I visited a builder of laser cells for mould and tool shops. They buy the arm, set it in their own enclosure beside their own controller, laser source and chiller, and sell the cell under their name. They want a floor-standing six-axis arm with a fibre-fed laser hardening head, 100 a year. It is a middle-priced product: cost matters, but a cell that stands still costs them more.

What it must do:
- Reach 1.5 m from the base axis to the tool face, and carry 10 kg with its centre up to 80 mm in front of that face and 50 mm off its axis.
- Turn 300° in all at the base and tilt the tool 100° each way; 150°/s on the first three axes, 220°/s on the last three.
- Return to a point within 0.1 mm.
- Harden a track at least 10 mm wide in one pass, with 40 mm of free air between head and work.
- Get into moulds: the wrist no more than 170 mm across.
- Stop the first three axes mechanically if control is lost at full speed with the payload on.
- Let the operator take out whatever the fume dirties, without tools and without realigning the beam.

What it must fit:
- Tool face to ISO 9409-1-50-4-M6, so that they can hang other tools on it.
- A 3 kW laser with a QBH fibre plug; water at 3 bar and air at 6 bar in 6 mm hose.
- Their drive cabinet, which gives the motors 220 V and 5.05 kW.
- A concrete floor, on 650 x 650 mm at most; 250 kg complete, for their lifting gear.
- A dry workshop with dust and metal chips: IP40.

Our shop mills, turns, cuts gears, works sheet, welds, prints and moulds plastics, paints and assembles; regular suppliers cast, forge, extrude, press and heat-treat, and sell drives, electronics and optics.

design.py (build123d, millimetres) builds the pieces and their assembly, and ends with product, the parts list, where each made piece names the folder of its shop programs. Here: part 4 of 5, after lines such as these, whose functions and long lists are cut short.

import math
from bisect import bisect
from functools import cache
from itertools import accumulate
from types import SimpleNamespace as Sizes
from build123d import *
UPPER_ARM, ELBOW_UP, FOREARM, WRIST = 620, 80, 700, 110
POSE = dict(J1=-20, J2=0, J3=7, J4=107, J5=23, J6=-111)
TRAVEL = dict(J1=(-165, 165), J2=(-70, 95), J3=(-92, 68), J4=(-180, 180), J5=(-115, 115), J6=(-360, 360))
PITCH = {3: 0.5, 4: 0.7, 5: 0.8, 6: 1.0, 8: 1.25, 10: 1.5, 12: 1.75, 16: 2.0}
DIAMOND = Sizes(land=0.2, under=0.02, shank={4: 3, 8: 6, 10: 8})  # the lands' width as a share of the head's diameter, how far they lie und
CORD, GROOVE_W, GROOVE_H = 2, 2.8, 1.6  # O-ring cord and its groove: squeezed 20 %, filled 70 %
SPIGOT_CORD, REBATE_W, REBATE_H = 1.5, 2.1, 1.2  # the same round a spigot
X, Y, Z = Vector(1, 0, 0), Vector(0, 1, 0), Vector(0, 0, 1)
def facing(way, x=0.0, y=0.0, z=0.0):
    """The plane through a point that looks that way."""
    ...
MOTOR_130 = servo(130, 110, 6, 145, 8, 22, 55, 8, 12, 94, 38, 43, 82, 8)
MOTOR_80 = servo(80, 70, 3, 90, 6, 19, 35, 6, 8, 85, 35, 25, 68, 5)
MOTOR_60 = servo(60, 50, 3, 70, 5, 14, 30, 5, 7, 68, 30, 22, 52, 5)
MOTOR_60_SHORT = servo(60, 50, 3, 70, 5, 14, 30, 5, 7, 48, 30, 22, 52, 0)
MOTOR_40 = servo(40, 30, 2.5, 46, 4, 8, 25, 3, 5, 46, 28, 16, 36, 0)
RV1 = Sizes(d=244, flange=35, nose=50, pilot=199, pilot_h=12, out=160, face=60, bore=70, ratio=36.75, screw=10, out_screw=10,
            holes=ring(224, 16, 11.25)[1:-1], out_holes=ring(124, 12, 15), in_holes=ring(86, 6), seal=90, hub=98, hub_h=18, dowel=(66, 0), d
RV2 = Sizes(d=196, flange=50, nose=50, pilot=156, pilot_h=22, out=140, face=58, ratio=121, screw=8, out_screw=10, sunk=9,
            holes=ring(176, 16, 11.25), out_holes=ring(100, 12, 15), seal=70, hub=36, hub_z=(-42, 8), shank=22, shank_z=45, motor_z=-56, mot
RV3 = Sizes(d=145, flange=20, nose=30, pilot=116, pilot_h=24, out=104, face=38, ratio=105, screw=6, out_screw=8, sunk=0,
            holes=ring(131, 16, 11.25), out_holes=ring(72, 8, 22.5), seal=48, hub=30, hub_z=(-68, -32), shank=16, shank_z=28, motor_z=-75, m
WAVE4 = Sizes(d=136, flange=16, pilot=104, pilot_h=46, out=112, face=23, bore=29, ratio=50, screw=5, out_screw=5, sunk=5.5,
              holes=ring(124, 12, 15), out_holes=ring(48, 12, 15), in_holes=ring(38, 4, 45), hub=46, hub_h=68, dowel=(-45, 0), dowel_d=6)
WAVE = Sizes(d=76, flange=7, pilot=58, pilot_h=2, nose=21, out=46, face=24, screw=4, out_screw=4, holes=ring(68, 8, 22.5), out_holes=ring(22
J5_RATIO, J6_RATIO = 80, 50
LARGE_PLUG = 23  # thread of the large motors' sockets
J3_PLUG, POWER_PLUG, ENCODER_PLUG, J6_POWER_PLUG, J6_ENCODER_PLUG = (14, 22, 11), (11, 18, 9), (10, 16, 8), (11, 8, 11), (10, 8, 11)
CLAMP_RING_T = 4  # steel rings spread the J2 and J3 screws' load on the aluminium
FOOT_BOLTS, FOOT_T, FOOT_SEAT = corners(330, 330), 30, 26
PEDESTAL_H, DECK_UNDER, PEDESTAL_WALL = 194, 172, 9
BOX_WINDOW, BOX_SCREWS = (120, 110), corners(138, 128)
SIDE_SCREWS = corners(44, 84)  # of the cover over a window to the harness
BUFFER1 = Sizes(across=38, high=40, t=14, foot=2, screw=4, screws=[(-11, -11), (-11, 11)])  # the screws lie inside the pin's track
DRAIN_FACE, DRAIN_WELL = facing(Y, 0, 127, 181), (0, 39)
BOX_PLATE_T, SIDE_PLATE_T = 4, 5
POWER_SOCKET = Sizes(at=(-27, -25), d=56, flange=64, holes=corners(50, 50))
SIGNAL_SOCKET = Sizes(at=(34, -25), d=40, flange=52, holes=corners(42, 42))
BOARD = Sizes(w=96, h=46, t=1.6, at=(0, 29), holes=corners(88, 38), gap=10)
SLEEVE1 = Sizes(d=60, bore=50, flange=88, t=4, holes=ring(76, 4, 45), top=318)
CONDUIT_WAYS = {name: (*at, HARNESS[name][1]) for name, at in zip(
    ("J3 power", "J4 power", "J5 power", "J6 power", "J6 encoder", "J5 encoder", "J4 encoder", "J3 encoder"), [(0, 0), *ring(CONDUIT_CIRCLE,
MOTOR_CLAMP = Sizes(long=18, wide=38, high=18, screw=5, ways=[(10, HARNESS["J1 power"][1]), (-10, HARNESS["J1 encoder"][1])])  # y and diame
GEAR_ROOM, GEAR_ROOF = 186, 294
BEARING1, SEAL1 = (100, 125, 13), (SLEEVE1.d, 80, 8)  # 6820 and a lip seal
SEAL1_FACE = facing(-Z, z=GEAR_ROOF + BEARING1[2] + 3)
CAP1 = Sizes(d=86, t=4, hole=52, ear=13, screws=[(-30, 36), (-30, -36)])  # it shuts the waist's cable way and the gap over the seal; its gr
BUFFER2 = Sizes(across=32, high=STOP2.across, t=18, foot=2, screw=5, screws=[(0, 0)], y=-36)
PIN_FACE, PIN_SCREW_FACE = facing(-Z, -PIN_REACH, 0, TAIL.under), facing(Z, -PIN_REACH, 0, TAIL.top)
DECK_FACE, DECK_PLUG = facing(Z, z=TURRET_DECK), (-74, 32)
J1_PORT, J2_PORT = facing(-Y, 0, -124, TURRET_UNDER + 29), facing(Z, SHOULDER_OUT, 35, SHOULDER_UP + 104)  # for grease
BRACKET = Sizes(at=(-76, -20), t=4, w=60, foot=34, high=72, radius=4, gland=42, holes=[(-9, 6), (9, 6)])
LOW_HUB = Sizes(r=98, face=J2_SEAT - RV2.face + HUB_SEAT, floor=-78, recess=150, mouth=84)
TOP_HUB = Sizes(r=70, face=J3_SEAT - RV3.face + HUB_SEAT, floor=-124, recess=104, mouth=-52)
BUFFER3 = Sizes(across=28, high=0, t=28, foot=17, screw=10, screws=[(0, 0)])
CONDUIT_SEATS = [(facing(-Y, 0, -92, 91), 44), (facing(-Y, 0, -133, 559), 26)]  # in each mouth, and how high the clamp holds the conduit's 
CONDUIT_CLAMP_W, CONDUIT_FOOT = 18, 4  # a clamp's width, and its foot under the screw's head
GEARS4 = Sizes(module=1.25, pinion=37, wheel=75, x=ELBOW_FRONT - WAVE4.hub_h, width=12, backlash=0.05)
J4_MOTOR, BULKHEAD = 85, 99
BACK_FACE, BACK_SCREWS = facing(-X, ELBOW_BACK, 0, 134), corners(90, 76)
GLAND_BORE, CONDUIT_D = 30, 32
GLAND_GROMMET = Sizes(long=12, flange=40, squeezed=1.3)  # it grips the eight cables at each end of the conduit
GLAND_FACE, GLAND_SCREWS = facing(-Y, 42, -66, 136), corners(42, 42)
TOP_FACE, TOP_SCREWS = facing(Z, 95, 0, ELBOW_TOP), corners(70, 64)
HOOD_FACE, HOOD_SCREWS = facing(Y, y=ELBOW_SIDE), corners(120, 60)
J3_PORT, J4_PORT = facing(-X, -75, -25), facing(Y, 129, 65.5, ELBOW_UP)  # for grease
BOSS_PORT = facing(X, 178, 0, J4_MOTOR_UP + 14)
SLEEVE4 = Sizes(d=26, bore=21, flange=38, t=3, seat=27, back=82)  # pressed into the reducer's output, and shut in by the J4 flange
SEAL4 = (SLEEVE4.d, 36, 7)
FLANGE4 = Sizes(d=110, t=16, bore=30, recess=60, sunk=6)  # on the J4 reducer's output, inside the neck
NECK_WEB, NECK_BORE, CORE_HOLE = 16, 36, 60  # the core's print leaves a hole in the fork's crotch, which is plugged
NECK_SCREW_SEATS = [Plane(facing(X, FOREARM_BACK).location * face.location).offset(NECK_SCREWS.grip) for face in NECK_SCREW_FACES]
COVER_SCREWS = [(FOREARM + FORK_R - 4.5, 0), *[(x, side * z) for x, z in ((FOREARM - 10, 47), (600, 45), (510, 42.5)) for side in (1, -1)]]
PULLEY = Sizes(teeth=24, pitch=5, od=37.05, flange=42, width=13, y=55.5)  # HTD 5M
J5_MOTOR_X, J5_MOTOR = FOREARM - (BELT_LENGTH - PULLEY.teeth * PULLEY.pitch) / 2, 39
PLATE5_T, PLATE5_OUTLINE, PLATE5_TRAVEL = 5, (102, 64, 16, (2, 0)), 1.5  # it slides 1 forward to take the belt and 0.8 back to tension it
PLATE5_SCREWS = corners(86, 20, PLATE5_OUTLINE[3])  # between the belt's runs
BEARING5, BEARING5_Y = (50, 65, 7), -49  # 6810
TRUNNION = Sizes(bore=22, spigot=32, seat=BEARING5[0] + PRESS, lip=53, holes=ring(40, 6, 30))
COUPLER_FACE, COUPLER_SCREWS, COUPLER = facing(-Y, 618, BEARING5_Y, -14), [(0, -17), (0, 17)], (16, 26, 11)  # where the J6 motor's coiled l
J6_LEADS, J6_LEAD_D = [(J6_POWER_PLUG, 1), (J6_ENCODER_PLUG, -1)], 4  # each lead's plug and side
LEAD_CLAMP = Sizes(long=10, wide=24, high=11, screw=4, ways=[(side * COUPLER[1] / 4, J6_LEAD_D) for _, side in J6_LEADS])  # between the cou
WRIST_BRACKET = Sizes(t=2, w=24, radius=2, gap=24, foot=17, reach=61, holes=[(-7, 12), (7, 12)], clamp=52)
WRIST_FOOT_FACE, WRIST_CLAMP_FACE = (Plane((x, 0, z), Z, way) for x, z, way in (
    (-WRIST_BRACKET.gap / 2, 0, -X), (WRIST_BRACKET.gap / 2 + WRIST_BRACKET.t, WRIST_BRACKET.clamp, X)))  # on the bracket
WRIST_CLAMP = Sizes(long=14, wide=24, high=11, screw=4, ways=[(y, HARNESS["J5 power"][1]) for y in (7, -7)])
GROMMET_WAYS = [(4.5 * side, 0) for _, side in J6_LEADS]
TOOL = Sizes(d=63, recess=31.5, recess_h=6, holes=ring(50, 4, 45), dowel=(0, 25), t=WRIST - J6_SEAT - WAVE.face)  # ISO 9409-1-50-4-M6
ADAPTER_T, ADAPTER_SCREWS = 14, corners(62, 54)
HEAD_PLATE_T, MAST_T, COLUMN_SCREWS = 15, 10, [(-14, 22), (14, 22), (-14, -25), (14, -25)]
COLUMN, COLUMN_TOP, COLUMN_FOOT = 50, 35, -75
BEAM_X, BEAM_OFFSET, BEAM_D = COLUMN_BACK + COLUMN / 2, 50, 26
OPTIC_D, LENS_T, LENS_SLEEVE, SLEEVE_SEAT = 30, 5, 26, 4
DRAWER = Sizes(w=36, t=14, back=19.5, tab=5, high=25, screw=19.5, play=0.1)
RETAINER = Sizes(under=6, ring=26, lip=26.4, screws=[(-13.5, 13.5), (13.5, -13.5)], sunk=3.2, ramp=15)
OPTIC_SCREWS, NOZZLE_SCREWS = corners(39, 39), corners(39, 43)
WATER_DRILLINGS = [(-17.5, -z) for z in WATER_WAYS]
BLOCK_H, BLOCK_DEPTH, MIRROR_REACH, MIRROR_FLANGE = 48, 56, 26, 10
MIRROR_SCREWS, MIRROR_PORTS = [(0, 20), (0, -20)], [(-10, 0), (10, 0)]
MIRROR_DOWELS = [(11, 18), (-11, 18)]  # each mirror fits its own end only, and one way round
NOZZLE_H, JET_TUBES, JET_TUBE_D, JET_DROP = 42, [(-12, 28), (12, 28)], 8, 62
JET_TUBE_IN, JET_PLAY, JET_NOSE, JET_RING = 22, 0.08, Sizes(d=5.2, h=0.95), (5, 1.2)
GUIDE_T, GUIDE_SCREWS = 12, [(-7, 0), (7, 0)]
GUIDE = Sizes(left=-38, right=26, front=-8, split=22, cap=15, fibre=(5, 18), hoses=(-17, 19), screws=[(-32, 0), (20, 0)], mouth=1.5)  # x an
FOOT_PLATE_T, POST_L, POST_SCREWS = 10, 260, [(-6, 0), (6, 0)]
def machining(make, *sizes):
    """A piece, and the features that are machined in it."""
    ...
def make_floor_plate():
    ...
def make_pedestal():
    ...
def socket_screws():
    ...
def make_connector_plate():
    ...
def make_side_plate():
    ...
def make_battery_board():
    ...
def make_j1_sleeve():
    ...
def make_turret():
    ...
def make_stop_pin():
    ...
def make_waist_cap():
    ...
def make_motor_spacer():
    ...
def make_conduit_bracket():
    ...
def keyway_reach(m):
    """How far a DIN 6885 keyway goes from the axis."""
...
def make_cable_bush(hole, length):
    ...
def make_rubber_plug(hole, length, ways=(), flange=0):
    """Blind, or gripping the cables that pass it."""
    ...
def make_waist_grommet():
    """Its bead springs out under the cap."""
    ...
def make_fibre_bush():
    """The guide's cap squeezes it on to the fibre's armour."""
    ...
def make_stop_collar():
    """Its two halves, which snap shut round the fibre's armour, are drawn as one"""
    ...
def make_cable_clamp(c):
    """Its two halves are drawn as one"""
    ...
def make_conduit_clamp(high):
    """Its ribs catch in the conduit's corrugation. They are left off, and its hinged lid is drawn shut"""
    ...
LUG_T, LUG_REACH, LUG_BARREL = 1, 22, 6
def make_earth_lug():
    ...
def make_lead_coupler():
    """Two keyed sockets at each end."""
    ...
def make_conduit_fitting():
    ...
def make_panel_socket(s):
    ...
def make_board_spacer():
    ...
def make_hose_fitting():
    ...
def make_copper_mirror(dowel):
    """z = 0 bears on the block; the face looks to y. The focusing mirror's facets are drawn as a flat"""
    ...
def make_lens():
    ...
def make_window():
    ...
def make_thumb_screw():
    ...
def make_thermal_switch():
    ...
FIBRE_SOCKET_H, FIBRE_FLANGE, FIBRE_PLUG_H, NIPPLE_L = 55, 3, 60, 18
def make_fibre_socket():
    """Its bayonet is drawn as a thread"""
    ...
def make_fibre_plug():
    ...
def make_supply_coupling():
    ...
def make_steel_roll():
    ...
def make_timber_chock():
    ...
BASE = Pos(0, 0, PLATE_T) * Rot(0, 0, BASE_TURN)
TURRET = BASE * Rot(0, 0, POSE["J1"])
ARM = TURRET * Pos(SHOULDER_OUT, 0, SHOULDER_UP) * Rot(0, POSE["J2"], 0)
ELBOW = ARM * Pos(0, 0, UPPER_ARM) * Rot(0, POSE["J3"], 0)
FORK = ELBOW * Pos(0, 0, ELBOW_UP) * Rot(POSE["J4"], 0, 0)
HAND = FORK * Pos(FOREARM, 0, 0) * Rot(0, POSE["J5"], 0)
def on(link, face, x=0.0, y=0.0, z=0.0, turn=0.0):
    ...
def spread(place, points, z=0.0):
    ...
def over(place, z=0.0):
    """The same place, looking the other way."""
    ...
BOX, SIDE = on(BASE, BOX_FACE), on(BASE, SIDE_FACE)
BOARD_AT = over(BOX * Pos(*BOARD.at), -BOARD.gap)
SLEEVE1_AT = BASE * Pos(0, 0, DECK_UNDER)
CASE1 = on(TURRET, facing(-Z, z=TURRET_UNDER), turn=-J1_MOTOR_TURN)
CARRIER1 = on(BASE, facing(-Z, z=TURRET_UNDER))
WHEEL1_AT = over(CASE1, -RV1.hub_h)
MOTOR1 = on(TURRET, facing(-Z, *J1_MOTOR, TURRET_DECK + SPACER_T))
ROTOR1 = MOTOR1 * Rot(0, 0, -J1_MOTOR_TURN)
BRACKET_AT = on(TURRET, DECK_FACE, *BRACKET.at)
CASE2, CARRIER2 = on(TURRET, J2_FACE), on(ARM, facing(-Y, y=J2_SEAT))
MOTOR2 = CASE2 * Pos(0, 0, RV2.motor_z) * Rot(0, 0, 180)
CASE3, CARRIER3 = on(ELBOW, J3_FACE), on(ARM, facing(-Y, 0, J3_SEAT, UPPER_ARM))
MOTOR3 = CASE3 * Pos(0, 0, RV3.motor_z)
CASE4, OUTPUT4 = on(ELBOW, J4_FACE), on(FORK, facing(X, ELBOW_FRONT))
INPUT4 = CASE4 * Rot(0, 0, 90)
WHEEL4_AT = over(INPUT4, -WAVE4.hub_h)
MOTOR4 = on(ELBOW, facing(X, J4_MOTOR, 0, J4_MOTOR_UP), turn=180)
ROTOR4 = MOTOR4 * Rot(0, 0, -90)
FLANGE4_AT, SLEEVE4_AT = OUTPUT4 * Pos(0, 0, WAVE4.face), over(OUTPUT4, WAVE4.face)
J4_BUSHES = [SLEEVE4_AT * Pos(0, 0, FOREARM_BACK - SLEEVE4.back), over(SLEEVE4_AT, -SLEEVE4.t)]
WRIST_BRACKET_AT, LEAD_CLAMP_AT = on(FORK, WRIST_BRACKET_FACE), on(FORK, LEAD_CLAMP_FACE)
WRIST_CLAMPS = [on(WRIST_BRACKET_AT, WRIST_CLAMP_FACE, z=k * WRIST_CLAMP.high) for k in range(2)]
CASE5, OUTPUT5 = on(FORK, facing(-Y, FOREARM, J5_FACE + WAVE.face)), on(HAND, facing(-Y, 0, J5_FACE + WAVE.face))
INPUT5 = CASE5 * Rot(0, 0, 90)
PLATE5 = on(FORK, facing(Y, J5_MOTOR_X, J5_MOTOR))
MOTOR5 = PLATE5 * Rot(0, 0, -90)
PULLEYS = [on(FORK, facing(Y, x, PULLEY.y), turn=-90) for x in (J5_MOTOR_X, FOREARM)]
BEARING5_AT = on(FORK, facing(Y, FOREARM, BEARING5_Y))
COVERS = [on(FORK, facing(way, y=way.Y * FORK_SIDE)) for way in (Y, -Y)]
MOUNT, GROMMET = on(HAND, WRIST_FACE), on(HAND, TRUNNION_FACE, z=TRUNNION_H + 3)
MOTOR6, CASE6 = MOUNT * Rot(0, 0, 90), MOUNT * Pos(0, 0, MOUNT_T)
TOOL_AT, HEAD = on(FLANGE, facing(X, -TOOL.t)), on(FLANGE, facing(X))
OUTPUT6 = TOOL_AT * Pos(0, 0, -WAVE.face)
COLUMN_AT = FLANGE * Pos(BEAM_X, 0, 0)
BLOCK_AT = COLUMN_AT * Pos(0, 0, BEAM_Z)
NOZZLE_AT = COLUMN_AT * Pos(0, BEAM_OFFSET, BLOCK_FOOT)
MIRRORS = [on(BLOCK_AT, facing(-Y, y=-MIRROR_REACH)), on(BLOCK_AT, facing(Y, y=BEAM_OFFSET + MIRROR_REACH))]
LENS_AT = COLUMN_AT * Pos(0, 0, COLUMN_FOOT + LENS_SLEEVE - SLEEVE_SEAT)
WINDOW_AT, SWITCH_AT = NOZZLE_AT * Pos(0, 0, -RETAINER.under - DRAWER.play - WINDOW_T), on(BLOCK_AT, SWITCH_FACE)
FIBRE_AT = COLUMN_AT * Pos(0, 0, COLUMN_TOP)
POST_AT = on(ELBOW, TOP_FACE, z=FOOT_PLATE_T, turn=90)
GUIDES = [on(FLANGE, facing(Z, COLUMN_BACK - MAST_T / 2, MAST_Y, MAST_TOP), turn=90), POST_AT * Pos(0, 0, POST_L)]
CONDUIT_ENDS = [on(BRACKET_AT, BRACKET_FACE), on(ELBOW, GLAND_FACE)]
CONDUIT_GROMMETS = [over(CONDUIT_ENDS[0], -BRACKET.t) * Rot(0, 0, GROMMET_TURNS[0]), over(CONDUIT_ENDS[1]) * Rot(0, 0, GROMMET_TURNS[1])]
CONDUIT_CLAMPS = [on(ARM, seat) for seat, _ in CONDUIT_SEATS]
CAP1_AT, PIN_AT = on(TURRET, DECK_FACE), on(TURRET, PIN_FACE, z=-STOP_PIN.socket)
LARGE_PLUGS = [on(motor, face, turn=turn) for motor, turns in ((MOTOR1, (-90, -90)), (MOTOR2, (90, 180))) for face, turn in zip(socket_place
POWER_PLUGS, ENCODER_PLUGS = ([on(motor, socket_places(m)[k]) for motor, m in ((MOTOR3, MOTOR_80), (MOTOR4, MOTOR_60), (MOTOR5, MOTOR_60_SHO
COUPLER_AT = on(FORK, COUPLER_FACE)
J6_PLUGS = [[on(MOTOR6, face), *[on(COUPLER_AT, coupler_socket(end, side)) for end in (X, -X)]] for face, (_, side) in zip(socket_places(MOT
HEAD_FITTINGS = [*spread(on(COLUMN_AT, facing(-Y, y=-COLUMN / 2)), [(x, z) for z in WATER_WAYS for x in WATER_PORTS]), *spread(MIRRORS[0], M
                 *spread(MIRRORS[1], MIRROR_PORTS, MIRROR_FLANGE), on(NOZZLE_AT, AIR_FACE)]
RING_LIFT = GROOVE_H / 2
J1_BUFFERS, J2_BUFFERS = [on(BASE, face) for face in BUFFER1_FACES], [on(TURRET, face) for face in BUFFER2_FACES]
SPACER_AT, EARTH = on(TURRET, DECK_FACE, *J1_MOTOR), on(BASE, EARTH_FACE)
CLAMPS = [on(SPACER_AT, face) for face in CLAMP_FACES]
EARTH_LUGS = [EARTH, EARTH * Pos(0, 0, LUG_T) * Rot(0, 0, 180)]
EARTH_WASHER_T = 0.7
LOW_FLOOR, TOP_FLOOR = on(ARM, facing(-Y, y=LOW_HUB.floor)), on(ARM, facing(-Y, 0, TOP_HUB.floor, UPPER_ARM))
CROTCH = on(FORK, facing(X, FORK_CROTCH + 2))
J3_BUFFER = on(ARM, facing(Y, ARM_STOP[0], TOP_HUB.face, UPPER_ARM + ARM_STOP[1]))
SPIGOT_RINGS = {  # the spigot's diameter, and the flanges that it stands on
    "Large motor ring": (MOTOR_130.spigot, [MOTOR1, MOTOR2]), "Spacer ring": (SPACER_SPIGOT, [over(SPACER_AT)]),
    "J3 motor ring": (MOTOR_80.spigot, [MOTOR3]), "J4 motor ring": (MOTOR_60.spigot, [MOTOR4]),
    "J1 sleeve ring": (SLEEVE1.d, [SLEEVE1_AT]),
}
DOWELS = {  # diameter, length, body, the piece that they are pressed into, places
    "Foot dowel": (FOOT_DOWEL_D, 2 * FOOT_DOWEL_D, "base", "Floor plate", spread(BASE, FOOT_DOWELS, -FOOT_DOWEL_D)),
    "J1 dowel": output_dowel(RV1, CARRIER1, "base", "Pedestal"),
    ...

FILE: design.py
DIAMOND_PINS = {"J1 dowel": RV1.dowel_d, "J2 dowel": RV2.dowel_d, "J3 dowel": RV3.dowel_d, "J5 dowel": 5, "J6 dowel": 5}  # the length of each one's head

# Cap screws of class 12.9, set with thread locker; a head that bears on aluminium is tightened as class 8.8 (M4 3 N m, M5 6 N m, M8 23 N m): size, length, body, places.
SCREWS = {
    "Foot bolt": (16, 50, "base", spread(BASE, FOOT_BOLTS, FOOT_SEAT + 3)),
    "J1 carrier screw": (10, 35, "base", spread(on(BASE, facing(-Z, z=DECK_UNDER)), RV1.out_holes)),
    "J1 sleeve screw": (5, 12, "base", spread(over(SLEEVE1_AT, -SLEEVE1.t), SLEEVE1.holes)),
    "Connector plate screw": (5, 10, "base", spread(BOX, BOX_SCREWS, BOX_PLATE_T)),
    "Socket screw": (4, 8, "base", spread(BOX, socket_screws(), BOX_PLATE_T + 4)),
    "Board screw": (3, 6, "base", spread(BOARD_AT, BOARD.holes, BOARD.t)),
    "Side plate screw": (4, 10, "base", spread(SIDE, SIDE_SCREWS, SIDE_PLATE_T)),
    "Earth screw": (6, 12, "base", [EARTH * Pos(0, 0, 2 * LUG_T + EARTH_WASHER_T)]),
    "Left buffer screw": (4, 10, "base", spread(J1_BUFFERS[0], BUFFER1.screws, BUFFER1.foot)),
    "Right buffer screw": (4, 10, "base", spread(J1_BUFFERS[1], BUFFER1.screws, BUFFER1.foot)),
    "J1 case screw": (10, 50, "turret", spread(CASE1, RV1.holes, RV1.flange)),
    "J1 wheel screw": (5, 30, "J1 wheel", spread(WHEEL1_AT, RV1.in_holes, WHEEL1.top - WHEEL1.sunk)),
    "J1 pinion screw": (8, 20, "J1 rotor", [ROTOR1 * Pos(0, 0, PINION1.floor + 3)]),
    "J1 motor screw": (8, 75, "turret", spread(over(MOTOR1, -MOTOR_130.flange), MOTOR_130.holes)),
    "J1 cable screw": (5, 25, "turret", [CLAMPS[0] * Pos(0, 0, MOTOR_CLAMP.high)]),
    "J2 cable screw": (5, 25, "turret", [CLAMPS[1] * Pos(0, 0, MOTOR_CLAMP.high)]),
    "Stop pin screw": (8, 20, "turret", [on(TURRET, PIN_SCREW_FACE)]),
    "Waist cap screw": (4, 10, "turret", spread(CAP1_AT, CAP1.screws, CAP1.t)),
    "Bracket screw": (5, 10, "turret", spread(BRACKET_AT, BRACKET.holes, BRACKET.t)),
    "Turret fitting screw": (4, 8, "turret", spread(CONDUIT_ENDS[0], GLAND_SCREWS, 4)),
    "J2 case screw": (8, 55, "turret", spread(CASE2, RV2.holes, RV2.flange - RV2.sunk)),
    "J2 motor screw": (8, 25, "turret", spread(over(MOTOR2, -MOTOR_130.flange), MOTOR_130.holes)),
    "J2 input screw": (8, 60, "J2 rotor", [CASE2 * Pos(0, 0, RV2.shank_z)]),
    "Front buffer screw": (5, 12, "turret", spread(J2_BUFFERS[0], BUFFER2.screws, BUFFER2.foot)),
    "Rear buffer screw": (5, 12, "turret", spread(J2_BUFFERS[1], BUFFER2.screws, BUFFER2.foot)),
    "J2 output screw": (10, 45, "upper arm", spread(LOW_FLOOR, RV2.out_holes, CLAMP_RING_T)),
    "J3 output screw": (8, 35, "upper arm", spread(TOP_FLOOR, RV3.out_holes, CLAMP_RING_T)),
    "J3 buffer screw": (10, 35, "upper arm", spread(J3_BUFFER, BUFFER3.screws, BUFFER3.foot)),
    "Conduit clamp screw": (6, 16, "upper arm", [place * Pos(0, 0, CONDUIT_FOOT) for place in CONDUIT_CLAMPS]),
    "J3 case screw": (6, 30, "elbow", spread(CASE3, RV3.holes, RV3.flange)),
    "J3 motor screw": (6, 18, "elbow", spread(over(MOTOR3, -MOTOR_80.flange), MOTOR_80.holes)),
    "J3 input screw": (5, 80, "J3 rotor", [CASE3 * Pos(0, 0, RV3.shank_z)]),
    "Hood screw": (4, 10, "elbow", spread(on(ELBOW, HOOD_FACE), HOOD_SCREWS, COVER_WALL)),
    "J4 case screw": (5, 20, "elbow", spread(CASE4, WAVE4.holes, WAVE4.flange - WAVE4.sunk)),
    "J4 wheel screw": (3, 18, "J4 wheel", spread(WHEEL4_AT, WAVE4.in_holes, GEARS4.width)),
    "J4 pinion screw": (5, 16, "J4 rotor", [ROTOR4 * Pos(0, 0, PINION4.end + 2)]),
    "J4 motor screw": (5, 14, "elbow", spread(over(MOTOR4, -MOTOR_60.flange), MOTOR_60.holes)),
    "Elbow cover screw": (4, 10, "elbow", spread(on(ELBOW, BACK_FACE), BACK_SCREWS, COVER_WALL)),
    "Elbow fitting screw": (4, 12, "elbow", spread(CONDUIT_ENDS[1], GLAND_SCREWS, 4)),
    "Post screw": (5, 16, "elbow", spread(over(POST_AT, 5.5 - FOOT_PLATE_T), POST_SCREWS)),
    "Post foot screw": (5, 16, "elbow", spread(on(ELBOW, TOP_FACE), TOP_SCREWS, FOOT_PLATE_T)),
    "Elbow guide screw": (4, 20, "elbow", spread(GUIDES[1], GUIDE_SCREWS, GUIDE_T)),
    "Elbow cap screw": (4, 25, "elbow", spread(on(GUIDES[1], GUIDE_FACE), GUIDE.screws, GUIDE.cap)),
    "J4 output screw": (5, 20, "forearm", spread(FLANGE4_AT, WAVE4.out_holes, FLANGE4.t - FLANGE4.sunk)),
    "Neck screw": (8, 35, "forearm", [on(FORK, seat) for seat in NECK_SCREW_SEATS]),
    "Wrist bracket screw": (4, 10, "forearm", spread(on(WRIST_BRACKET_AT, WRIST_FOOT_FACE), [(z, y) for y, z in WRIST_BRACKET.holes], WRIST_BRACKET.t)),
    "Wrist clamp screw": (4, 25, "forearm", [WRIST_CLAMPS[1] * Pos(0, 0, WRIST_CLAMP.high)]),
    "Lead clamp screw": (4, 16, "forearm", [LEAD_CLAMP_AT * Pos(0, 0, LEAD_CLAMP.high)]),
    "J5 case screw": (4, 14, "forearm", spread(over(CASE5), WAVE.holes)),
    "J5 motor screw": (5, 12, "forearm", spread(over(MOTOR5, -MOTOR_60.flange), MOTOR_60.holes)),
    "J5 plate screw": (4, 12, "forearm", spread(PLATE5, PLATE5_SCREWS, PLATE5_T)),
    "Coupler screw": (3, 8, "forearm", spread(COUPLER_AT, COUPLER_SCREWS, 3)),
    "Belt cover screw": (4, 12, "forearm", spread(COVERS[0], COVER_SCREWS, COVER_LUG)),
    "Cable cover screw": (4, 12, "forearm", spread(COVERS[1], COVER_SCREWS, COVER_LUG)),
    "J5 output screw": (4, 10, "wrist", spread(on(HAND, WRIST_INSIDE), WAVE.out_holes)),
    "Trunnion screw": (3, 16, "wrist", spread(on(HAND, TRUNNION_FACE), TRUNNION.holes, 10)),
    "J6 motor screw": (4, 12, "wrist", spread(over(MOTOR6, -MOTOR_40.flange), MOTOR_40.holes)),
    "J6 case screw": (4, 30, "wrist", spread(CASE6, WAVE.holes, WAVE.flange)),
    "Tool flange screw": (4, 12, "head", spread(TOOL_AT, WAVE.out_holes, TOOL_FLOOR - TOOL_SUNK)),
    "Adapter screw": (6, 16, "head", spread(HEAD, TOOL.holes, ADAPTER_T - ADAPTER_SUNK)),
    "Head plate screw": (5, 25, "head", spread(HEAD, ADAPTER_SCREWS, ADAPTER_T + HEAD_PLATE_T)),
    "Collimator screw": (5, 25, "head", [over(place) for place in spread(HEAD, COLUMN_SCREWS, ADAPTER_T + HEAD_PLATE_SUNK)]),
    "Fibre socket screw": (3, 8, "head", spread(FIBRE_AT, OPTIC_SCREWS, FIBRE_FLANGE)),
    "Mirror block screw": (4, 50, "head", spread(over(BLOCK_AT, 5 - BLOCK_H / 2), OPTIC_SCREWS)),
    "First mirror screw": (3, 12, "head", spread(MIRRORS[0], MIRROR_SCREWS, MIRROR_FLANGE - 4)),
    "Second mirror screw": (3, 12, "head", spread(MIRRORS[1], MIRROR_SCREWS, MIRROR_FLANGE - 4)),
    "Window block screw": (4, 40, "head", spread(over(NOZZLE_AT, 8 - NOZZLE_H), NOZZLE_SCREWS)),
    "Retainer screw": (3, 10, "head", [over(place) for place in spread(NOZZLE_AT, RETAINER.screws, RETAINER.sunk - DRAWER.t)]),
    "Head guide screw": (4, 20, "head", spread(GUIDES[0], GUIDE_SCREWS, GUIDE_T)),
    "Head cap screw": (4, 25, "head", spread(on(GUIDES[0], GUIDE_FACE), GUIDE.screws, GUIDE.cap)),
}
BRIGHT_SCREWS = ("J2 motor screw", "Belt cover screw", "Cable cover screw", "Head cap screw", "Elbow cap screw", "Head guide screw", "Elbow guide screw", "Post foot screw")
# Each of the four gear rooms has a plug to fill and one to vent; J1 has a drain under its reducer too. Grease and water plugs are taper plugs with sealant, drawn as set screws
GREASE_PLUGS = [on(TURRET, DECK_FACE, *DECK_PLUG), on(ARM, facing(-Y, y=LOW_HUB.floor)), on(ARM, facing(-Y, 0, TOP_HUB.floor, UPPER_ARM)), on(ELBOW, BOSS_PORT),
                on(TURRET, J1_PORT), on(TURRET, J2_PORT), on(ELBOW, J3_PORT), on(ELBOW, J4_PORT), on(BASE, DRAIN_FACE)]
WATER_PLUGS = spread(on(COLUMN_AT, facing(-X, -COLUMN / 2)), WATER_DRILLINGS)
TUBE_SCREWS = spread(on(NOZZLE_AT, facing(Y, 0, JET_TUBES[0][1] + (JET_TUBE_D - JET_PLAY) / 2 + 4, 10 - NOZZLE_H)), [(x, 0) for x, _ in JET_TUBES])
PULLEY_SCREWS = [on(place, facing(X, keyway_reach(MOTOR_60) - 0.2 + 6, 0, PULLEY.width / 2)) for place in PULLEYS]

# ================================================================ the pieces
RED, BLACK, WHITE = "#b81c30 paint", "black paint", "#ece8e2 paint"
IRON, CAST_ALLOY, ALLOY, STEEL, SHEET, GEAR_STEEL = "ductile iron", "aluminium A356", "aluminium 6061-T6", "steel C45", "mild steel S235", "alloy steel 42CrMo4"
# The A356 castings are sent out to be heat treated to T6 before they are milled.
MADE = {
    "Floor plate": (make_floor_plate, SHEET, "#55524e paint"),
    "Pedestal": (make_pedestal, IRON, BLACK),
    "Connector plate": (make_connector_plate, SHEET, BLACK),
    "Side plate": (make_side_plate, SHEET, BLACK),
    "Battery board": (make_battery_board, "FR4", "green plastic"),
    "J1 sleeve": (make_j1_sleeve, STEEL, "blackened steel"),
    "Turret": (make_turret, IRON, RED),
    "Stop pin": (make_stop_pin, "structural steel S355", "blackened steel"),
    "Waist cap": (make_waist_cap, SHEET, RED),
    "Motor spacer": (make_motor_spacer, ALLOY, BLACK),
    "Conduit bracket": (make_conduit_bracket, SHEET, RED),
    "J1 pinion": (make_j1_pinion, GEAR_STEEL, "steel"),
    "J1 wheel": (make_j1_wheel, GEAR_STEEL, "steel"),
    "Upper arm": (make_upper_arm, CAST_ALLOY, RED),
    "J2 clamp ring": (make_j2_clamp_ring, "structural steel S355", "blackened steel"),
    "J3 clamp ring": (make_j3_clamp_ring, "structural steel S355", "blackened steel"),
    "Elbow housing": (make_elbow_housing, CAST_ALLOY, RED),
    "J3 hood": (make_j3_hood, "ABS", "black plastic"),
    "Elbow cover": (make_elbow_cover, "ABS", "black plastic"),
    "J4 pinion": (make_j4_pinion, GEAR_STEEL, "steel"),
    "J4 wheel": (make_j4_wheel, GEAR_STEEL, "steel"),
    "J4 sleeve": (make_j4_sleeve, STEEL, "blackened steel"),
    "J4 flange": (make_j4_flange, STEEL, "blackened steel"),
    "Forearm": (make_forearm, CAST_ALLOY, RED),
    "Wrist bracket": (make_wrist_bracket, SHEET, "zinc steel"),
    "Forearm gasket": (make_forearm_gasket, "foam", "black rubber"),  # closed-cell EPDM
    "Forearm cover": (make_forearm_cover, "ABS", "black plastic"),
    "J5 motor plate": (make_j5_motor_plate, SHEET, "zinc steel"),
    "Wrist body": (make_wrist_body, CAST_ALLOY, RED),
    "Trunnion": (make_trunnion, STEEL, "blackened steel"),
    "J6 motor mount": (make_j6_motor_mount, ALLOY, BLACK),
    "Tool flange": (make_tool_flange, STEEL, "blackened steel"),
    "Head adapter": (make_head_adapter, ALLOY, BLACK),
    "Head plate": (make_head_plate, ALLOY, "aluminium"),
    "Head mast": (make_head_mast, ALLOY, "aluminium"),
    "Hose guide": (make_hose_guide, "acetal (POM)", "white plastic"),
    "Guide cap": (make_guide_cap, "acetal (POM)", "white plastic"),
    "Post foot": (make_post_foot, ALLOY, "aluminium"),
    "Elbow post": (make_elbow_post, ALLOY, "aluminium"),
    "Collimator": (make_collimator, ALLOY, WHITE),
    "Lens sleeve": (make_lens_sleeve, ALLOY, "aluminium"),
    "Mirror block": (make_mirror_block, ALLOY, WHITE),
    "Window block": (make_window_block, ALLOY, WHITE),
    "Window drawer": (make_window_drawer, ALLOY, "aluminium"),
    "Window retainer": (make_window_retainer, ALLOY, "aluminium"),
    "Jet tube": (make_jet_tube, "stainless steel 304", "stainless steel"),
    "Cross jet": (make_cross_jet, "copper", "copper"),
}


def motor_parts(name, m, sold_as, grams):
    shares = (("stator", make_motor_stator, 0.52), ("brake", make_motor_brake, 0.2), ("encoder", make_motor_encoder, 0.04), ("rotor", make_motor_rotor, 0.24))
    return {f"{name} {part}": ((make, m), sold_as, "steel" if part == "rotor" else BLACK, round(grams * share)) for part, make, share in shares}


SERVO = "AC servo motor {} frame 220 V {} W, 3000 rpm rated and 5000 at most, with 24 V brake, absolute encoder and shaft seal"
REDUCER1 = f"hollow cycloidal reducer, ratio {RV1.ratio}, 980 N m rated"
REDUCER2 = f"cycloidal reducer, ratio {RV2.ratio}, 600 N m rated"
REDUCER3 = f"cycloidal reducer, ratio {RV3.ratio}, 245 N m rated"
REDUCER4 = f"hollow strain wave reducer size 25, ratio {WAVE4.ratio}, 39 N m rated"
REDUCER5 = f"sealed strain wave reducer size 17, ratio {J5_RATIO}, 22 N m rated"
REDUCER6 = f"sealed strain wave reducer size 17, ratio {J6_RATIO}, 16 N m rated"
BOUGHT = {  # how it is drawn, what it is sold as, finish, grams
    **motor_parts("Large motor", MOTOR_130, SERVO.format(130, 1800), 8000),
    **motor_parts("J3 motor", MOTOR_80, SERVO.format(80, 750), 3100),
    **motor_parts("J4 motor", MOTOR_60, SERVO.format(60, 400), 1600),
    **motor_parts("J5 motor", MOTOR_60_SHORT, SERVO.format(60, 200), 1200),
    **motor_parts("J6 motor", MOTOR_40, SERVO.format(40, 100), 600),
    "J1 reducer case": ((make_cycloidal_case, RV1), REDUCER1, "steel", 8000),
    "J1 reducer carrier": ((make_cycloidal_carrier, RV1), REDUCER1, "steel", 8200),
    "J1 reducer input": ((make_j1_reducer_input,), REDUCER1, "steel", 1200),
    "J2 reducer case": ((make_cycloidal_case, RV2), REDUCER2, "blackened steel", 4400),
    "J2 reducer carrier": ((make_cycloidal_carrier, RV2), REDUCER2, "steel", 4900),
    "J2 reducer input": ((make_cycloidal_input, RV2), REDUCER2, "steel", 400),
    "J3 reducer case": ((make_cycloidal_case, RV3), REDUCER3, "blackened steel", 1700),
    "J3 reducer carrier": ((make_cycloidal_carrier, RV3), REDUCER3, "steel", 3000),
    "J3 reducer input": ((make_cycloidal_input, RV3), REDUCER3, "steel", 230),
    "J4 reducer case": ((make_j4_reducer_case,), REDUCER4, "blackened steel", 1400),
    "J4 reducer output": ((make_j4_reducer_output,), REDUCER4, "steel", 800),
    "J4 reducer input": ((make_j4_reducer_input,), REDUCER4, "steel", 400),
    "J5 reducer case": ((make_wrist_reducer_case,), REDUCER5, "blackened steel", 330),
    "J5 reducer output": ((make_wrist_reducer_output,), REDUCER5, "steel", 150),
    "J5 reducer input": ((make_j5_wave_generator,), REDUCER5, "steel", 90),
    "J6 reducer case": ((make_wrist_reducer_case,), REDUCER6, "blackened steel", 330),
    "J6 reducer output": ((make_wrist_reducer_output,), REDUCER6, "steel", 150),
    "J6 reducer input": ((make_j6_wave_generator,), REDUCER6, "steel", 70),
    "Large power plug": ((make_motor_plug, LARGE_PLUG), "keyed angled servo power plug M23, 6 poles, 630 V 28 A", "black plastic", 90),
    "Large encoder plug": ((make_motor_plug, LARGE_PLUG), "keyed angled servo signal plug M23, 9 poles, screened", "black plastic", 90),

    "J3 power plug": ((make_latching_plug, J3_PLUG), "keyed latching servo power plug, 6 poles, 400 V 9 A (18 A peak)", "black plastic", 6),
    "Power plug": ((make_latching_plug, POWER_PLUG), "keyed latching servo power plug, 6 poles, 300 V 5 A (10 A peak)", "black plastic", 4),
    "Encoder plug": ((make_latching_plug, ENCODER_PLUG), "keyed latching servo signal plug, 7 poles, 50 V 1 A, screened", "black plastic", 3),
    "J6 power plug": ((make_latching_plug, J6_POWER_PLUG), "keyed latching servo power plug, straight, 6 poles, 250 V 3 A (6 A peak)", "black plastic", 2),
    "J6 encoder plug": ((make_latching_plug, J6_ENCODER_PLUG), "keyed latching servo signal plug, straight, 7 poles, 50 V 1 A, screened", "black plastic", 2),
    "Pulley": ((make_pulley,), "timing pulley HTD 5M, 24 teeth, bore 14 with keyway", "aluminium", 32),
    "Belt": ((make_belt,), "timing belt HTD 450-5M-9", "black rubber", 14),
    "J1 bearing outer ring": ((make_bearing_ring, BEARING1, True), "ball bearing 6820", "steel", 160),
    "J1 bearing inner ring": ((make_bearing_ring, BEARING1, False), "ball bearing 6820", "steel", 150),
    "J5 bearing outer ring": ((make_bearing_ring, BEARING5, True), "ball bearing 6810-2RS", "steel", 27),
    "J5 bearing inner ring": ((make_bearing_ring, BEARING5, False), "ball bearing 6810-2RS", "steel", 25),
    "J1 lip seal": ((make_lip_seal, SEAL1), "rotary shaft lip seal FKM 60x80x8", "black rubber", 22),
    "J4 lip seal": ((make_lip_seal, SEAL4), "rotary shaft lip seal FKM 26x36x7", "black rubber", 6),
    "Yellow J1 buffer": ((make_buffer, BUFFER1), "polyurethane buffer 95 Shore A on a steel foot 38x40x14", "#d8d45a plastic", 44),
    "Yellow J2 buffer": ((make_buffer, BUFFER2), "polyurethane buffer 95 Shore A on a steel foot 32x34x18", "#d8d45a plastic", 36),
    "Black J2 buffer": ((make_buffer, BUFFER2), "black polyurethane buffer 95 Shore A on a steel foot 32x34x18", "black plastic", 36),
    "Black buffer": ((make_buffer, BUFFER3), "polyurethane buffer on a steel core 28x28", "black plastic", 60),
    "Conduit fitting": ((make_conduit_fitting,), "flange fitting for corrugated conduit 32 mm", "black plastic", 45),
    "Lead grommet": ((make_rubber_plug, TRUNNION.bore, 12, [(*at, J6_LEAD_D) for at in GROMMET_WAYS]), "slit rubber grommet and cord grip for two leads, 22 mm hole", "black rubber", 6),
    "Waist grommet": ((make_waist_grommet,), "slit rubber cable entry grommet and cord grip for 12 cables, 52 mm hole", "black rubber", 26),
    "Conduit grommet": ((make_rubber_plug, GLAND_BORE, GLAND_GROMMET.long, CONDUIT_WAYS.values(), GLAND_GROMMET.flange), "slit rubber grommet and cord grip for 8 cables, 30 mm hole", "black rubber", 10),
    "Forearm plug": ((make_rubber_plug, CORE_HOLE, 8), "rubber blanking plug for a 60 mm hole", "black rubber", 30),
    "Sleeve bush": ((make_cable_bush, SLEEVE1.bore, 12), "rubber cable bush for a 50 mm hole", "black rubber", 6),
    "J4 sleeve bush": ((make_cable_bush, SLEEVE4.bore, 8), "rubber cable bush for a 21 mm hole", "black rubber", 2),
    "Cable clamp": ((make_cable_clamp, MOTOR_CLAMP), "twin cable clamp for 10 and 6 mm, polyamide", "black plastic", 11),
    "Wrist cable clamp": ((make_cable_clamp, WRIST_CLAMP), "stacking twin cable clamp for 5 mm, polyamide", "black plastic", 3),
    "Lead clamp": ((make_cable_clamp, LEAD_CLAMP), "twin cable clamp for 4 mm, polyamide", "black plastic", 2),
    "Shoulder conduit clamp": ((make_conduit_clamp, CONDUIT_SEATS[0][1]), "clamp with lid and tall foot for corrugated conduit 32 mm, polyamide", "black plastic", 13),
    "Elbow conduit clamp": ((make_conduit_clamp, CONDUIT_SEATS[1][1]), "clamp with lid for corrugated conduit 32 mm, polyamide", "black plastic", 10),
    "Fibre bush": ((make_fibre_bush,), "slit rubber bush with bell mouths, 12 mm bore, for an 18 mm clamp", "white rubber", 3),
    "Stop collar": ((make_stop_collar,), "split clamp collar for a 12 mm hose, polyamide", "white plastic", 4),
    "Earth lug": ((make_earth_lug,), "ring terminal M6 for a 4 mm2 earth wire, tinned", "nickel", 2),
    "Earth washer": ((make_washer, 6.4, 11, EARTH_WASHER_T), "toothed lock washer DIN 6798 M6", "zinc steel", 0.35),
    "Lead coupler": ((make_lead_coupler,), "twin keyed latching coupler with screw flange: 6 poles 250 V 3 A, and 7 screened poles", "black plastic", 9),
    "Power socket": ((make_panel_socket, POWER_SOCKET), "keyed circular panel socket size 56 with cable clamp, 38 poles, 500 V, 8 x 30 A and 30 x 15 A", "zinc steel", 220),
    "Signal socket": ((make_panel_socket, SIGNAL_SOCKET), "keyed circular panel socket size 40 with cable clamp, 42 poles, 60 V 3 A, screened", "zinc steel", 120),
    "Board spacer": ((make_board_spacer,), "hexagon spacer M3x10 male-female", "brass", 2),
    "Hose fitting": ((make_hose_fitting,), "push-in fitting M5 for 6 mm hose, nickel-plated, with seal", "nickel", 5),
    "Copper mirror": ((make_copper_mirror, MIRROR_DOWELS[0]), "water-cooled copper mirror unit 30 mm, 45 degrees, flat", WHITE, 380),
    "Focusing mirror": ((make_copper_mirror, MIRROR_DOWELS[1]), "water-cooled copper mirror unit 30 mm, 45 degrees, faceted, f 190, spot 12 x 5", WHITE, 380),
    "Collimating lens": ((make_lens,), "fused silica lens 30 mm, f 100", "clear", 9),
    "Protective window": ((make_window,), "fused silica window 30x2", "clear", 3),
    "Thumb screw": ((make_thumb_screw,), "knurled thumb screw DIN 464 M4x12, stainless A2", "stainless steel", 8),
    "Thermal switch": ((make_thermal_switch,), "screw-in thermal switch M4, opens at 55 C, 24 V 1 A", "black plastic", 5),
    "Water plug": ((make_water_plug,), "screw plug M5 with sealant, stainless A4", "stainless steel", 0.6),
    "Fibre socket": ((make_fibre_socket,), "QBH fibre receptacle with interlock contacts", "#e2d9c6 paint", 110),
    "Fibre plug": ((make_fibre_plug,), "QBH fibre plug 3 kW, water-cooled, with interlock rings and thermal switch", "nickel", 90),
    "Supply coupling": ((make_supply_coupling,), "multi-coupling plug for fibre, interlock, water and air", "aluminium", 330),
    "Steel roll": ((make_steel_roll,), "steel roll 130 x 430, the work", "steel", 44800),
    "Timber chock": ((make_timber_chock,), "timber chock 66 x 50 against the work", "pine", 310),
    **{name: ((make_diamond_pin, d, length, DIAMOND_PINS[name]), f"diamond locating pin {d}x{length}, hardened and ground, large head on a press shank of {DIAMOND.shank[d]}", "steel", round(0.004 * d * d * length, 1))
       for name, (d, length, *_) in DOWELS.items() if name in DIAMOND_PINS},
    "J1 pinion washer": ((make_washer, 9, 28, 3), "washer ISO 7094 M8", "steel", 13),
    "J4 pinion washer": ((make_washer, 5.5, 18, 2), "washer ISO 7094 M5", "steel", 4),
}
RINGS = {"J1 case ring": case_ring(RV1), "J1 carrier ring": RV1.seal, "J2 case ring": case_ring(RV2), "J2 carrier ring": RV2.seal,
         "J3 case ring": case_ring(RV3), "J3 carrier ring": RV3.seal, "J4 case ring": case_ring(WAVE4), "Optic ring": BEAM_D}
STANDARD = {
    **{name: ((make_cap_screw, size, length), f"ISO4762 M{size}x{length}") for name, (size, length, *_) in SCREWS.items()},
    **{name: ((make_o_ring, d, CORD), f"ORING {d}x{CORD}") for name, d in RINGS.items()},
    **{name: ((make_o_ring, d, SPIGOT_CORD), f"ORING {d}x{SPIGOT_CORD}") for name, (d, _) in SPIGOT_RINGS.items()},
    **{name: ((make_dowel, d, length), f"ISO2338 {d}x{length}") for name, (d, length, *_) in DOWELS.items() if name not in DIAMOND_PINS},
    "Foot washer": ((make_washer, 17, 30, 3), "ISO7089 M16"),
    **{name: ((make_o_ring, d, cord), f"ORING {d}x{cord}") for name, (d, cord) in (("Window ring", (RETAINER.ring, SPIGOT_CORD)), ("Jet ring", JET_RING))},
    "Grease plug": ((make_set_screw, 10, 10), "ISO4026 M10x10"),
    "Tube set screw": ((make_set_screw, 4, 4), "ISO4026 M4x4"),
    "Pulley set screw": ((make_set_screw, 4, 6), "ISO4026 M4x6"),
}
SOLD_IN = {"Belt": "rubber CR", "Timber chock": "pine", "J1 lip seal": "rubber FKM", "J4 lip seal": "rubber FKM", "Collimating lens": "glass", "Protective window": "glass",
           **dict.fromkeys(("Lead grommet", "Waist grommet", "Conduit grommet", "Sleeve bush", "J4 sleeve bush", "Forearm plug", "Fibre bush"), "rubber NBR"),
           **dict.fromkeys(("J3 power plug", "Power plug", "Encoder plug", "J6 power plug", "J6 encoder plug", "Lead coupler"), "PA6"),
           **dict.fromkeys(("Cable clamp", "Wrist cable clamp", "Lead clamp", "Shoulder conduit clamp", "Elbow conduit clamp", "Stop collar"), "PA6")}


def thread_list(features):
    return [{"male": f.kind == "stud", "d": f.size, "pitch": getattr(f, "pitch", None) or PITCH[f.size],
             "from": tuple(f.face.from_local_coords((x, y, 0))), "to": tuple(f.face.from_local_coords((x, y, -f.depth)))}
            for f in features if f.kind in ("tap", "stud") for x, y in f.points]


# ================================================================ words for the product's description
def copies(*names):
    """All copies of a set of screws or dowels; the first copy of any other piece, unless its number is given."""
    sets = SCREWS | DOWELS
    return [copy for name in names for copy in (several(name, len(sets[name][-1])) if name in sets else [name if "-" in name else name + "-1"])]


def several(name, last, first=1):
    return [f"{name}-{k}" for k in range(first, last + 1)]


def motor_case(name, number=1):
    return [f"{name} {part}-{number}" for part in ("stator", "brake", "encoder")]


def motor(name, number=1):
    return [*motor_case(name, number), f"{name} rotor-{number}"]


def spot(place, x=0.0, y=0.0, z=0.0):
    return [round(v, 3) for v in (place * Pos(x, y, z)).position]


def way(place, direction=Z):
    return [round(v, 6) for v in (place * Pos(direction)).position - place.position]


def put(names, place=None, travel=60, direction=Z):
    """A step of assembly: the copies come along the place's z."""
    names = [names] if isinstance(names, str) else names
    step = {"put": names if names[0][0] == "@" else copies(*names)}
    return step | {"from": way(place, direction), "travel": travel} if place else step


def screw_in(name):
    size, length, _, places = SCREWS[name]
    return put(name, places[0], length + size + 2)


def group(name, *steps):
    return {"group": name, "steps": list(steps)}


def hinge(name, parent, child, place, direction=Z):
    joint = {"name": name, "type": "hinge", "on": parent, "moves": child, "at": spot(place), "axis": way(place, direction)}
    return joint | {"range": [end - POSE[name] for end in TRAVEL[name]]} if name in TRAVEL else joint


def move(seconds, *angles):
    return {"move": dict(zip(POSE, angles)), "seconds": seconds}


def run(body_name, place, *points):
    """Points of a cable on one link, each (x, y, z) or ((x, y, z), direction)."""
    return [[body_name, spot(place, *p[0]), way(place, Vector(p[1]).normalized())] if len(p) == 2 else [body_name, spot(place, *p)] for p in points]


def into(body_name, place, z, x=0.0, y=0.0, direction=-Z):
    """The end of a cable, or a hole that it passes."""
    return run(body_name, place, ((x, y, z), direction))


def back(points):
    return [[*p[:2], [-v for v in p[2]]] if len(p) > 2 else p for p in points[::-1]]


def beside(points, across, x, y):
    """One of a bundle that runs through the points, at x and y from its middle; across is the bundle's x at the start."""
    spots, across, out = [Vector(p[1]) for p in points], Vector(across), []
    for p, here, before, after in zip(points, spots, [spots[0], *spots], [*spots[1:], spots[-1]]):
        along = Vector(p[2]) if len(p) > 2 else (after - before).normalized()
        across = (across - along * along.dot(across)).normalized()
        out.append([p[0], spot(Pos(here + across * x + along.cross(across) * y)), *p[2:]])
    return out


def gripped(body_name, place, clamp, number, direction):
    """Straight through that way of a clamp."""
    return run(body_name, place, *[((end * direction.X * clamp.long / 2, clamp.ways[number][0], clamp.high / 2), direction) for end in (-1, 1)])


def sleeved(body_name, place, at, direction, length):
    """A straight length that lies in a union or a sleeve."""
    half = Vector(direction).normalized() * length / 2
    return run(body_name, place, *[(tuple(Vector(at) + half * end), direction) for end in (-1, 1)])


def plugged(place):
    x, y, z = plug_tail(LARGE_PLUG)
    return into("turret", place, z, x, y, Y)


def latched(body_name, place, plug):
    _, long, high = plug
    return into(body_name, place, high / 2, 0, 4 - long, Y) if long > high else into(body_name, place, high)


def cable(d, finish, *runs):
    return {"d": d, "finish": finish, "through": [p for points in runs for p in points]}


if __name__ == "__main__":
    recipes = {name: (make,) for name, (make, *_) in MADE.items()} | {name: recipe for name, (recipe, *_) in (BOUGHT | STANDARD).items()}
    built = {name: machining(*recipe) for name, recipe in recipes.items()}
    piece = {name: shape for name, (shape, _) in built.items()}
    screws = lambda name: [place * piece[name] for place in SCREWS[name][3]]
    dowels = lambda name: [place * piece[name] for place in DOWELS[name][4]]
    each = lambda name, places: [place * piece[name] for place in places]
    rings = lambda name: [place * Pos(0, 0, REBATE_H / 2) * piece[name] for place in SPIGOT_RINGS[name][1]]

    assembly = Compound(children=[
        Location() * piece["Floor plate"],  # Floor plate-1
        BASE * piece["Pedestal"],  # Pedestal-1
        *each("Foot washer", spread(BASE, FOOT_BOLTS, FOOT_SEAT)),  # Foot washer
        BOX * piece["Connector plate"],  # Connector plate-1
        BOX * Pos(*POWER_SOCKET.at, BOX_PLATE_T) * piece["Power socket"],  # Power socket-1
        BOX * Pos(*SIGNAL_SOCKET.at, BOX_PLATE_T) * piece["Signal socket"],  # Signal socket-1
        *each("Board spacer", spread(BOARD_AT, BOARD.holes, -BOARD.gap)),  # Board spacer
        BOARD_AT * piece["Battery board"],  # Battery board-1
        SIDE * piece["Side plate"],  # Side plate-1
        *each("Earth lug", EARTH_LUGS),  # Earth lug
        EARTH * Pos(0, 0, 2 * LUG_T) * piece["Earth washer"],  # Earth washer-1
        *each("Yellow J1 buffer", J1_BUFFERS),  # Yellow J1 buffer
        SLEEVE1_AT * piece["J1 sleeve"],  # J1 sleeve-1
        over(SLEEVE1_AT, -SLEEVE1.t) * piece["Sleeve bush"],  # Sleeve bush-1
        CASE1 * piece["J1 reducer case"],  # J1 reducer case-1
        CARRIER1 * piece["J1 reducer carrier"],  # J1 reducer carrier-1
        CASE1 * piece["J1 reducer input"],  # J1 reducer input-1
        CASE1 * Pos(0, 0, RING_LIFT) * piece["J1 case ring"],  # J1 case ring-1
        CARRIER1 * Pos(0, 0, RV1.face - RING_LIFT) * piece["J1 carrier ring"],  # J1 carrier ring-1
        WHEEL1_AT * piece["J1 wheel"],  # J1 wheel-1
        TURRET * Pos(0, 0, GEAR_ROOF) * piece["J1 bearing outer ring"],  # J1 bearing outer ring-1
        TURRET * Pos(0, 0, GEAR_ROOF) * piece["J1 bearing inner ring"],  # J1 bearing inner ring-1
        TURRET * piece["Turret"],  # Turret-1
        on(TURRET, SEAL1_FACE, z=-SEAL1[2]) * piece["J1 lip seal"],  # J1 lip seal-1
        PIN_AT * piece["Stop pin"],  # Stop pin-1
        CAP1_AT * piece["Waist cap"],  # Waist cap-1
        CAP1_AT * Pos(0, 0, CAP1.t) * piece["Waist grommet"],  # Waist grommet-1
        SPACER_AT * piece["Motor spacer"],  # Motor spacer-1
        *each("Large motor stator", [MOTOR1, MOTOR2]),  # Large motor stator
        *each("Large motor brake", [MOTOR1, MOTOR2]),  # Large motor brake
        *each("Large motor encoder", [MOTOR1, MOTOR2]),  # Large motor encoder
        *each("Large motor rotor", [ROTOR1, MOTOR2]),  # Large motor rotor
        *each("Large power plug", LARGE_PLUGS[0::2]),  # Large power plug
        *each("Large encoder plug", LARGE_PLUGS[1::2]),  # Large encoder plug
        *each("Cable clamp", CLAMPS),  # Cable clamp
        ROTOR1 * piece["J1 pinion"],  # J1 pinion-1
        ROTOR1 * Pos(0, 0, PINION1.floor) * piece["J1 pinion washer"],  # J1 pinion washer-1
        BRACKET_AT * piece["Conduit bracket"],  # Conduit bracket-1
        *each("Conduit fitting", CONDUIT_ENDS),  # Conduit fitting
        *each("Conduit grommet", CONDUIT_GROMMETS),  # Conduit grommet
        *each("Grease plug", GREASE_PLUGS),  # Grease plug
        CASE2 * piece["J2 reducer case"],  # J2 reducer case-1
        CARRIER2 * piece["J2 reducer carrier"],  # J2 reducer carrier-1
        CASE2 * Rot(0, 0, 180) * piece["J2 reducer input"],  # J2 reducer input-1
        CASE2 * Pos(0, 0, RING_LIFT) * piece["J2 case ring"],  # J2 case ring-1
        CARRIER2 * Pos(0, 0, RV2.face - RING_LIFT) * piece["J2 carrier ring"],  # J2 carrier ring-1
        J2_BUFFERS[0] * piece["Yellow J2 buffer"],  # Yellow J2 buffer-1
        J2_BUFFERS[1] * piece["Black J2 buffer"],  # Black J2 buffer-1
        J3_BUFFER * piece["Black buffer"],  # Black buffer-1
        ARM * piece["Upper arm"],  # Upper arm-1
        CONDUIT_CLAMPS[0] * piece["Shoulder conduit clamp"],  # Shoulder conduit clamp-1
        CONDUIT_CLAMPS[1] * piece["Elbow conduit clamp"],  # Elbow conduit clamp-1
        LOW_FLOOR * piece["J2 clamp ring"],  # J2 clamp ring-1
        TOP_FLOOR * piece["J3 clamp ring"],  # J3 clamp ring-1
        CASE3 * piece["J3 reducer case"],  # J3 reducer case-1
        CARRIER3 * piece["J3 reducer carrier"],  # J3 reducer carrier-1
        CASE3 * piece["J3 reducer input"],  # J3 reducer input-1
        CASE3 * Pos(0, 0, RING_LIFT) * piece["J3 case ring"],  # J3 case ring-1
        CARRIER3 * Pos(0, 0, RV3.face - RING_LIFT) * piece["J3 carrier ring"],  # J3 carrier ring-1
        ELBOW * piece["Elbow housing"],  # Elbow housing-1
        MOTOR3 * piece["J3 motor stator"],  # J3 motor stator-1
        MOTOR3 * piece["J3 motor brake"],  # J3 motor brake-1
        MOTOR3 * piece["J3 motor encoder"],  # J3 motor encoder-1
        MOTOR3 * piece["J3 motor rotor"],  # J3 motor rotor-1
        POWER_PLUGS[0] * piece["J3 power plug"],  # J3 power plug-1
        *each("Power plug", POWER_PLUGS[1:]),  # Power plug
        *each("Encoder plug", ENCODER_PLUGS),  # Encoder plug
        on(ELBOW, HOOD_FACE) * piece["J3 hood"],  # J3 hood-1
        MOTOR4 * piece["J4 motor stator"],  # J4 motor stator-1
        MOTOR4 * piece["J4 motor brake"],  # J4 motor brake-1
        MOTOR4 * piece["J4 motor encoder"],  # J4 motor encoder-1
        ROTOR4 * piece["J4 motor rotor"],  # J4 motor rotor-1
        ROTOR4 * piece["J4 pinion"],  # J4 pinion-1
        ROTOR4 * Pos(0, 0, PINION4.end) * piece["J4 pinion washer"],  # J4 pinion washer-1
        WHEEL4_AT * piece["J4 wheel"],  # J4 wheel-1
        on(ELBOW, facing(X, BULKHEAD - SEAL4[2], 0, ELBOW_UP)) * piece["J4 lip seal"],  # J4 lip seal-1
        CASE4 * piece["J4 reducer case"],  # J4 reducer case-1
        OUTPUT4 * piece["J4 reducer output"],  # J4 reducer output-1
        INPUT4 * piece["J4 reducer input"],  # J4 reducer input-1
        CASE4 * Pos(0, 0, RING_LIFT) * piece["J4 case ring"],  # J4 case ring-1
        SLEEVE4_AT * piece["J4 sleeve"],  # J4 sleeve-1
        *each("J4 sleeve bush", J4_BUSHES),  # J4 sleeve bush
        FLANGE4_AT * piece["J4 flange"],  # J4 flange-1
        on(ELBOW, BACK_FACE) * piece["Elbow cover"],  # Elbow cover-1
        on(ELBOW, TOP_FACE) * piece["Post foot"],  # Post foot-1
        POST_AT * piece["Elbow post"],  # Elbow post-1
        FORK * piece["Forearm"],  # Forearm-1
        WRIST_BRACKET_AT * piece["Wrist bracket"],  # Wrist bracket-1
        *each("Wrist cable clamp", WRIST_CLAMPS),  # Wrist cable clamp
        LEAD_CLAMP_AT * piece["Lead clamp"],  # Lead clamp-1
        CROTCH * piece["Forearm plug"],  # Forearm plug-1
        PLATE5 * piece["J5 motor plate"],  # J5 motor plate-1
        MOTOR5 * piece["J5 motor stator"],  # J5 motor stator-1
        MOTOR5 * piece["J5 motor brake"],  # J5 motor brake-1
        MOTOR5 * piece["J5 motor encoder"],  # J5 motor encoder-1
        MOTOR5 * piece["J5 motor rotor"],  # J5 motor rotor-1
        *each("Pulley", PULLEYS),  # Pulley
        *each("Pulley set screw", PULLEY_SCREWS),  # Pulley set screw
        on(FORK, facing(Y, (J5_MOTOR_X + FOREARM) / 2, PULLEY.y + PULLEY.width / 2)) * piece["Belt"],  # Belt-1
        CASE5 * piece["J5 reducer case"],  # J5 reducer case-1
        OUTPUT5 * piece["J5 reducer output"],  # J5 reducer output-1
        INPUT5 * piece["J5 reducer input"],  # J5 reducer input-1
        BEARING5_AT * piece["J5 bearing outer ring"],  # J5 bearing outer ring-1
        BEARING5_AT * piece["J5 bearing inner ring"],  # J5 bearing inner ring-1
        COUPLER_AT * piece["Lead coupler"],  # Lead coupler-1
        *each("J6 power plug", J6_PLUGS[0]),  # J6 power plug
        *each("J6 encoder plug", J6_PLUGS[1]),  # J6 encoder plug
        *each("Forearm gasket", COVERS),  # Forearm gasket
        *each("Forearm cover", COVERS),  # Forearm cover
        HAND * piece["Wrist body"],  # Wrist body-1
        on(HAND, TRUNNION_FACE) * piece["Trunnion"],  # Trunnion-1
        GROMMET * piece["Lead grommet"],  # Lead grommet-1
        MOUNT * piece["J6 motor mount"],  # J6 motor mount-1
        MOTOR6 * piece["J6 motor stator"],  # J6 motor stator-1
        MOTOR6 * piece["J6 motor brake"],  # J6 motor brake-1
        MOTOR6 * piece["J6 motor encoder"],  # J6 motor encoder-1
        MOUNT * piece["J6 motor rotor"],  # J6 motor rotor-1
        CASE6 * piece["J6 reducer case"],  # J6 reducer case-1
        OUTPUT6 * piece["J6 reducer output"],  # J6 reducer output-1
        CASE6 * piece["J6 reducer input"],  # J6 reducer input-1
        TOOL_AT * piece["Tool flange"],  # Tool flange-1
        HEAD * piece["Head adapter"],  # Head adapter-1
        HEAD * Pos(0, 0, ADAPTER_T) * piece["Head plate"],  # Head plate-1
        HEAD * Pos(0, 0, ADAPTER_T + HEAD_PLATE_T) * piece["Head mast"],  # Head mast-1
        *each("Hose guide", GUIDES),  # Hose guide
        GUIDES[0] * Pos(GUIDE.fibre[0], GUIDE.split) * piece["Fibre bush"],  # Fibre bush-1
        GUIDES[1] * Pos(GUIDE.fibre[0], GUIDE.split, GUIDE_T) * piece["Stop collar"],  # Stop collar-1
        *each("Guide cap", GUIDES),  # Guide cap
        COLUMN_AT * piece["Collimator"],  # Collimator-1
        *each("Water plug", WATER_PLUGS),  # Water plug
        FIBRE_AT * piece["Fibre socket"],  # Fibre socket-1
        FIBRE_AT * Pos(0, 0, FIBRE_SOCKET_H) * piece["Fibre plug"],  # Fibre plug-1
        LENS_AT * piece["Collimating lens"],  # Collimating lens-1
        LENS_AT * Pos(0, 0, LENS_T + RING_LIFT) * piece["Optic ring"],  # Optic ring-1
        LENS_AT * Pos(0, 0, -LENS_SLEEVE) * piece["Lens sleeve"],  # Lens sleeve-1
        BLOCK_AT * piece["Mirror block"],  # Mirror block-1
        SWITCH_AT * piece["Thermal switch"],  # Thermal switch-1
        MIRRORS[0] * piece["Copper mirror"],  # Copper mirror-1
        MIRRORS[1] * piece["Focusing mirror"],  # Focusing mirror-1
        *each("Hose fitting", HEAD_FITTINGS),  # Hose fitting
        NOZZLE_AT * piece["Window block"],  # Window block-1
        NOZZLE_AT * piece["Window drawer"],  # Window drawer-1
        on(NOZZLE_AT, DRAWER_FACE, z=DRAWER.tab) * piece["Thumb screw"],  # Thumb screw-1
        WINDOW_AT * piece["Protective window"],  # Protective window-1
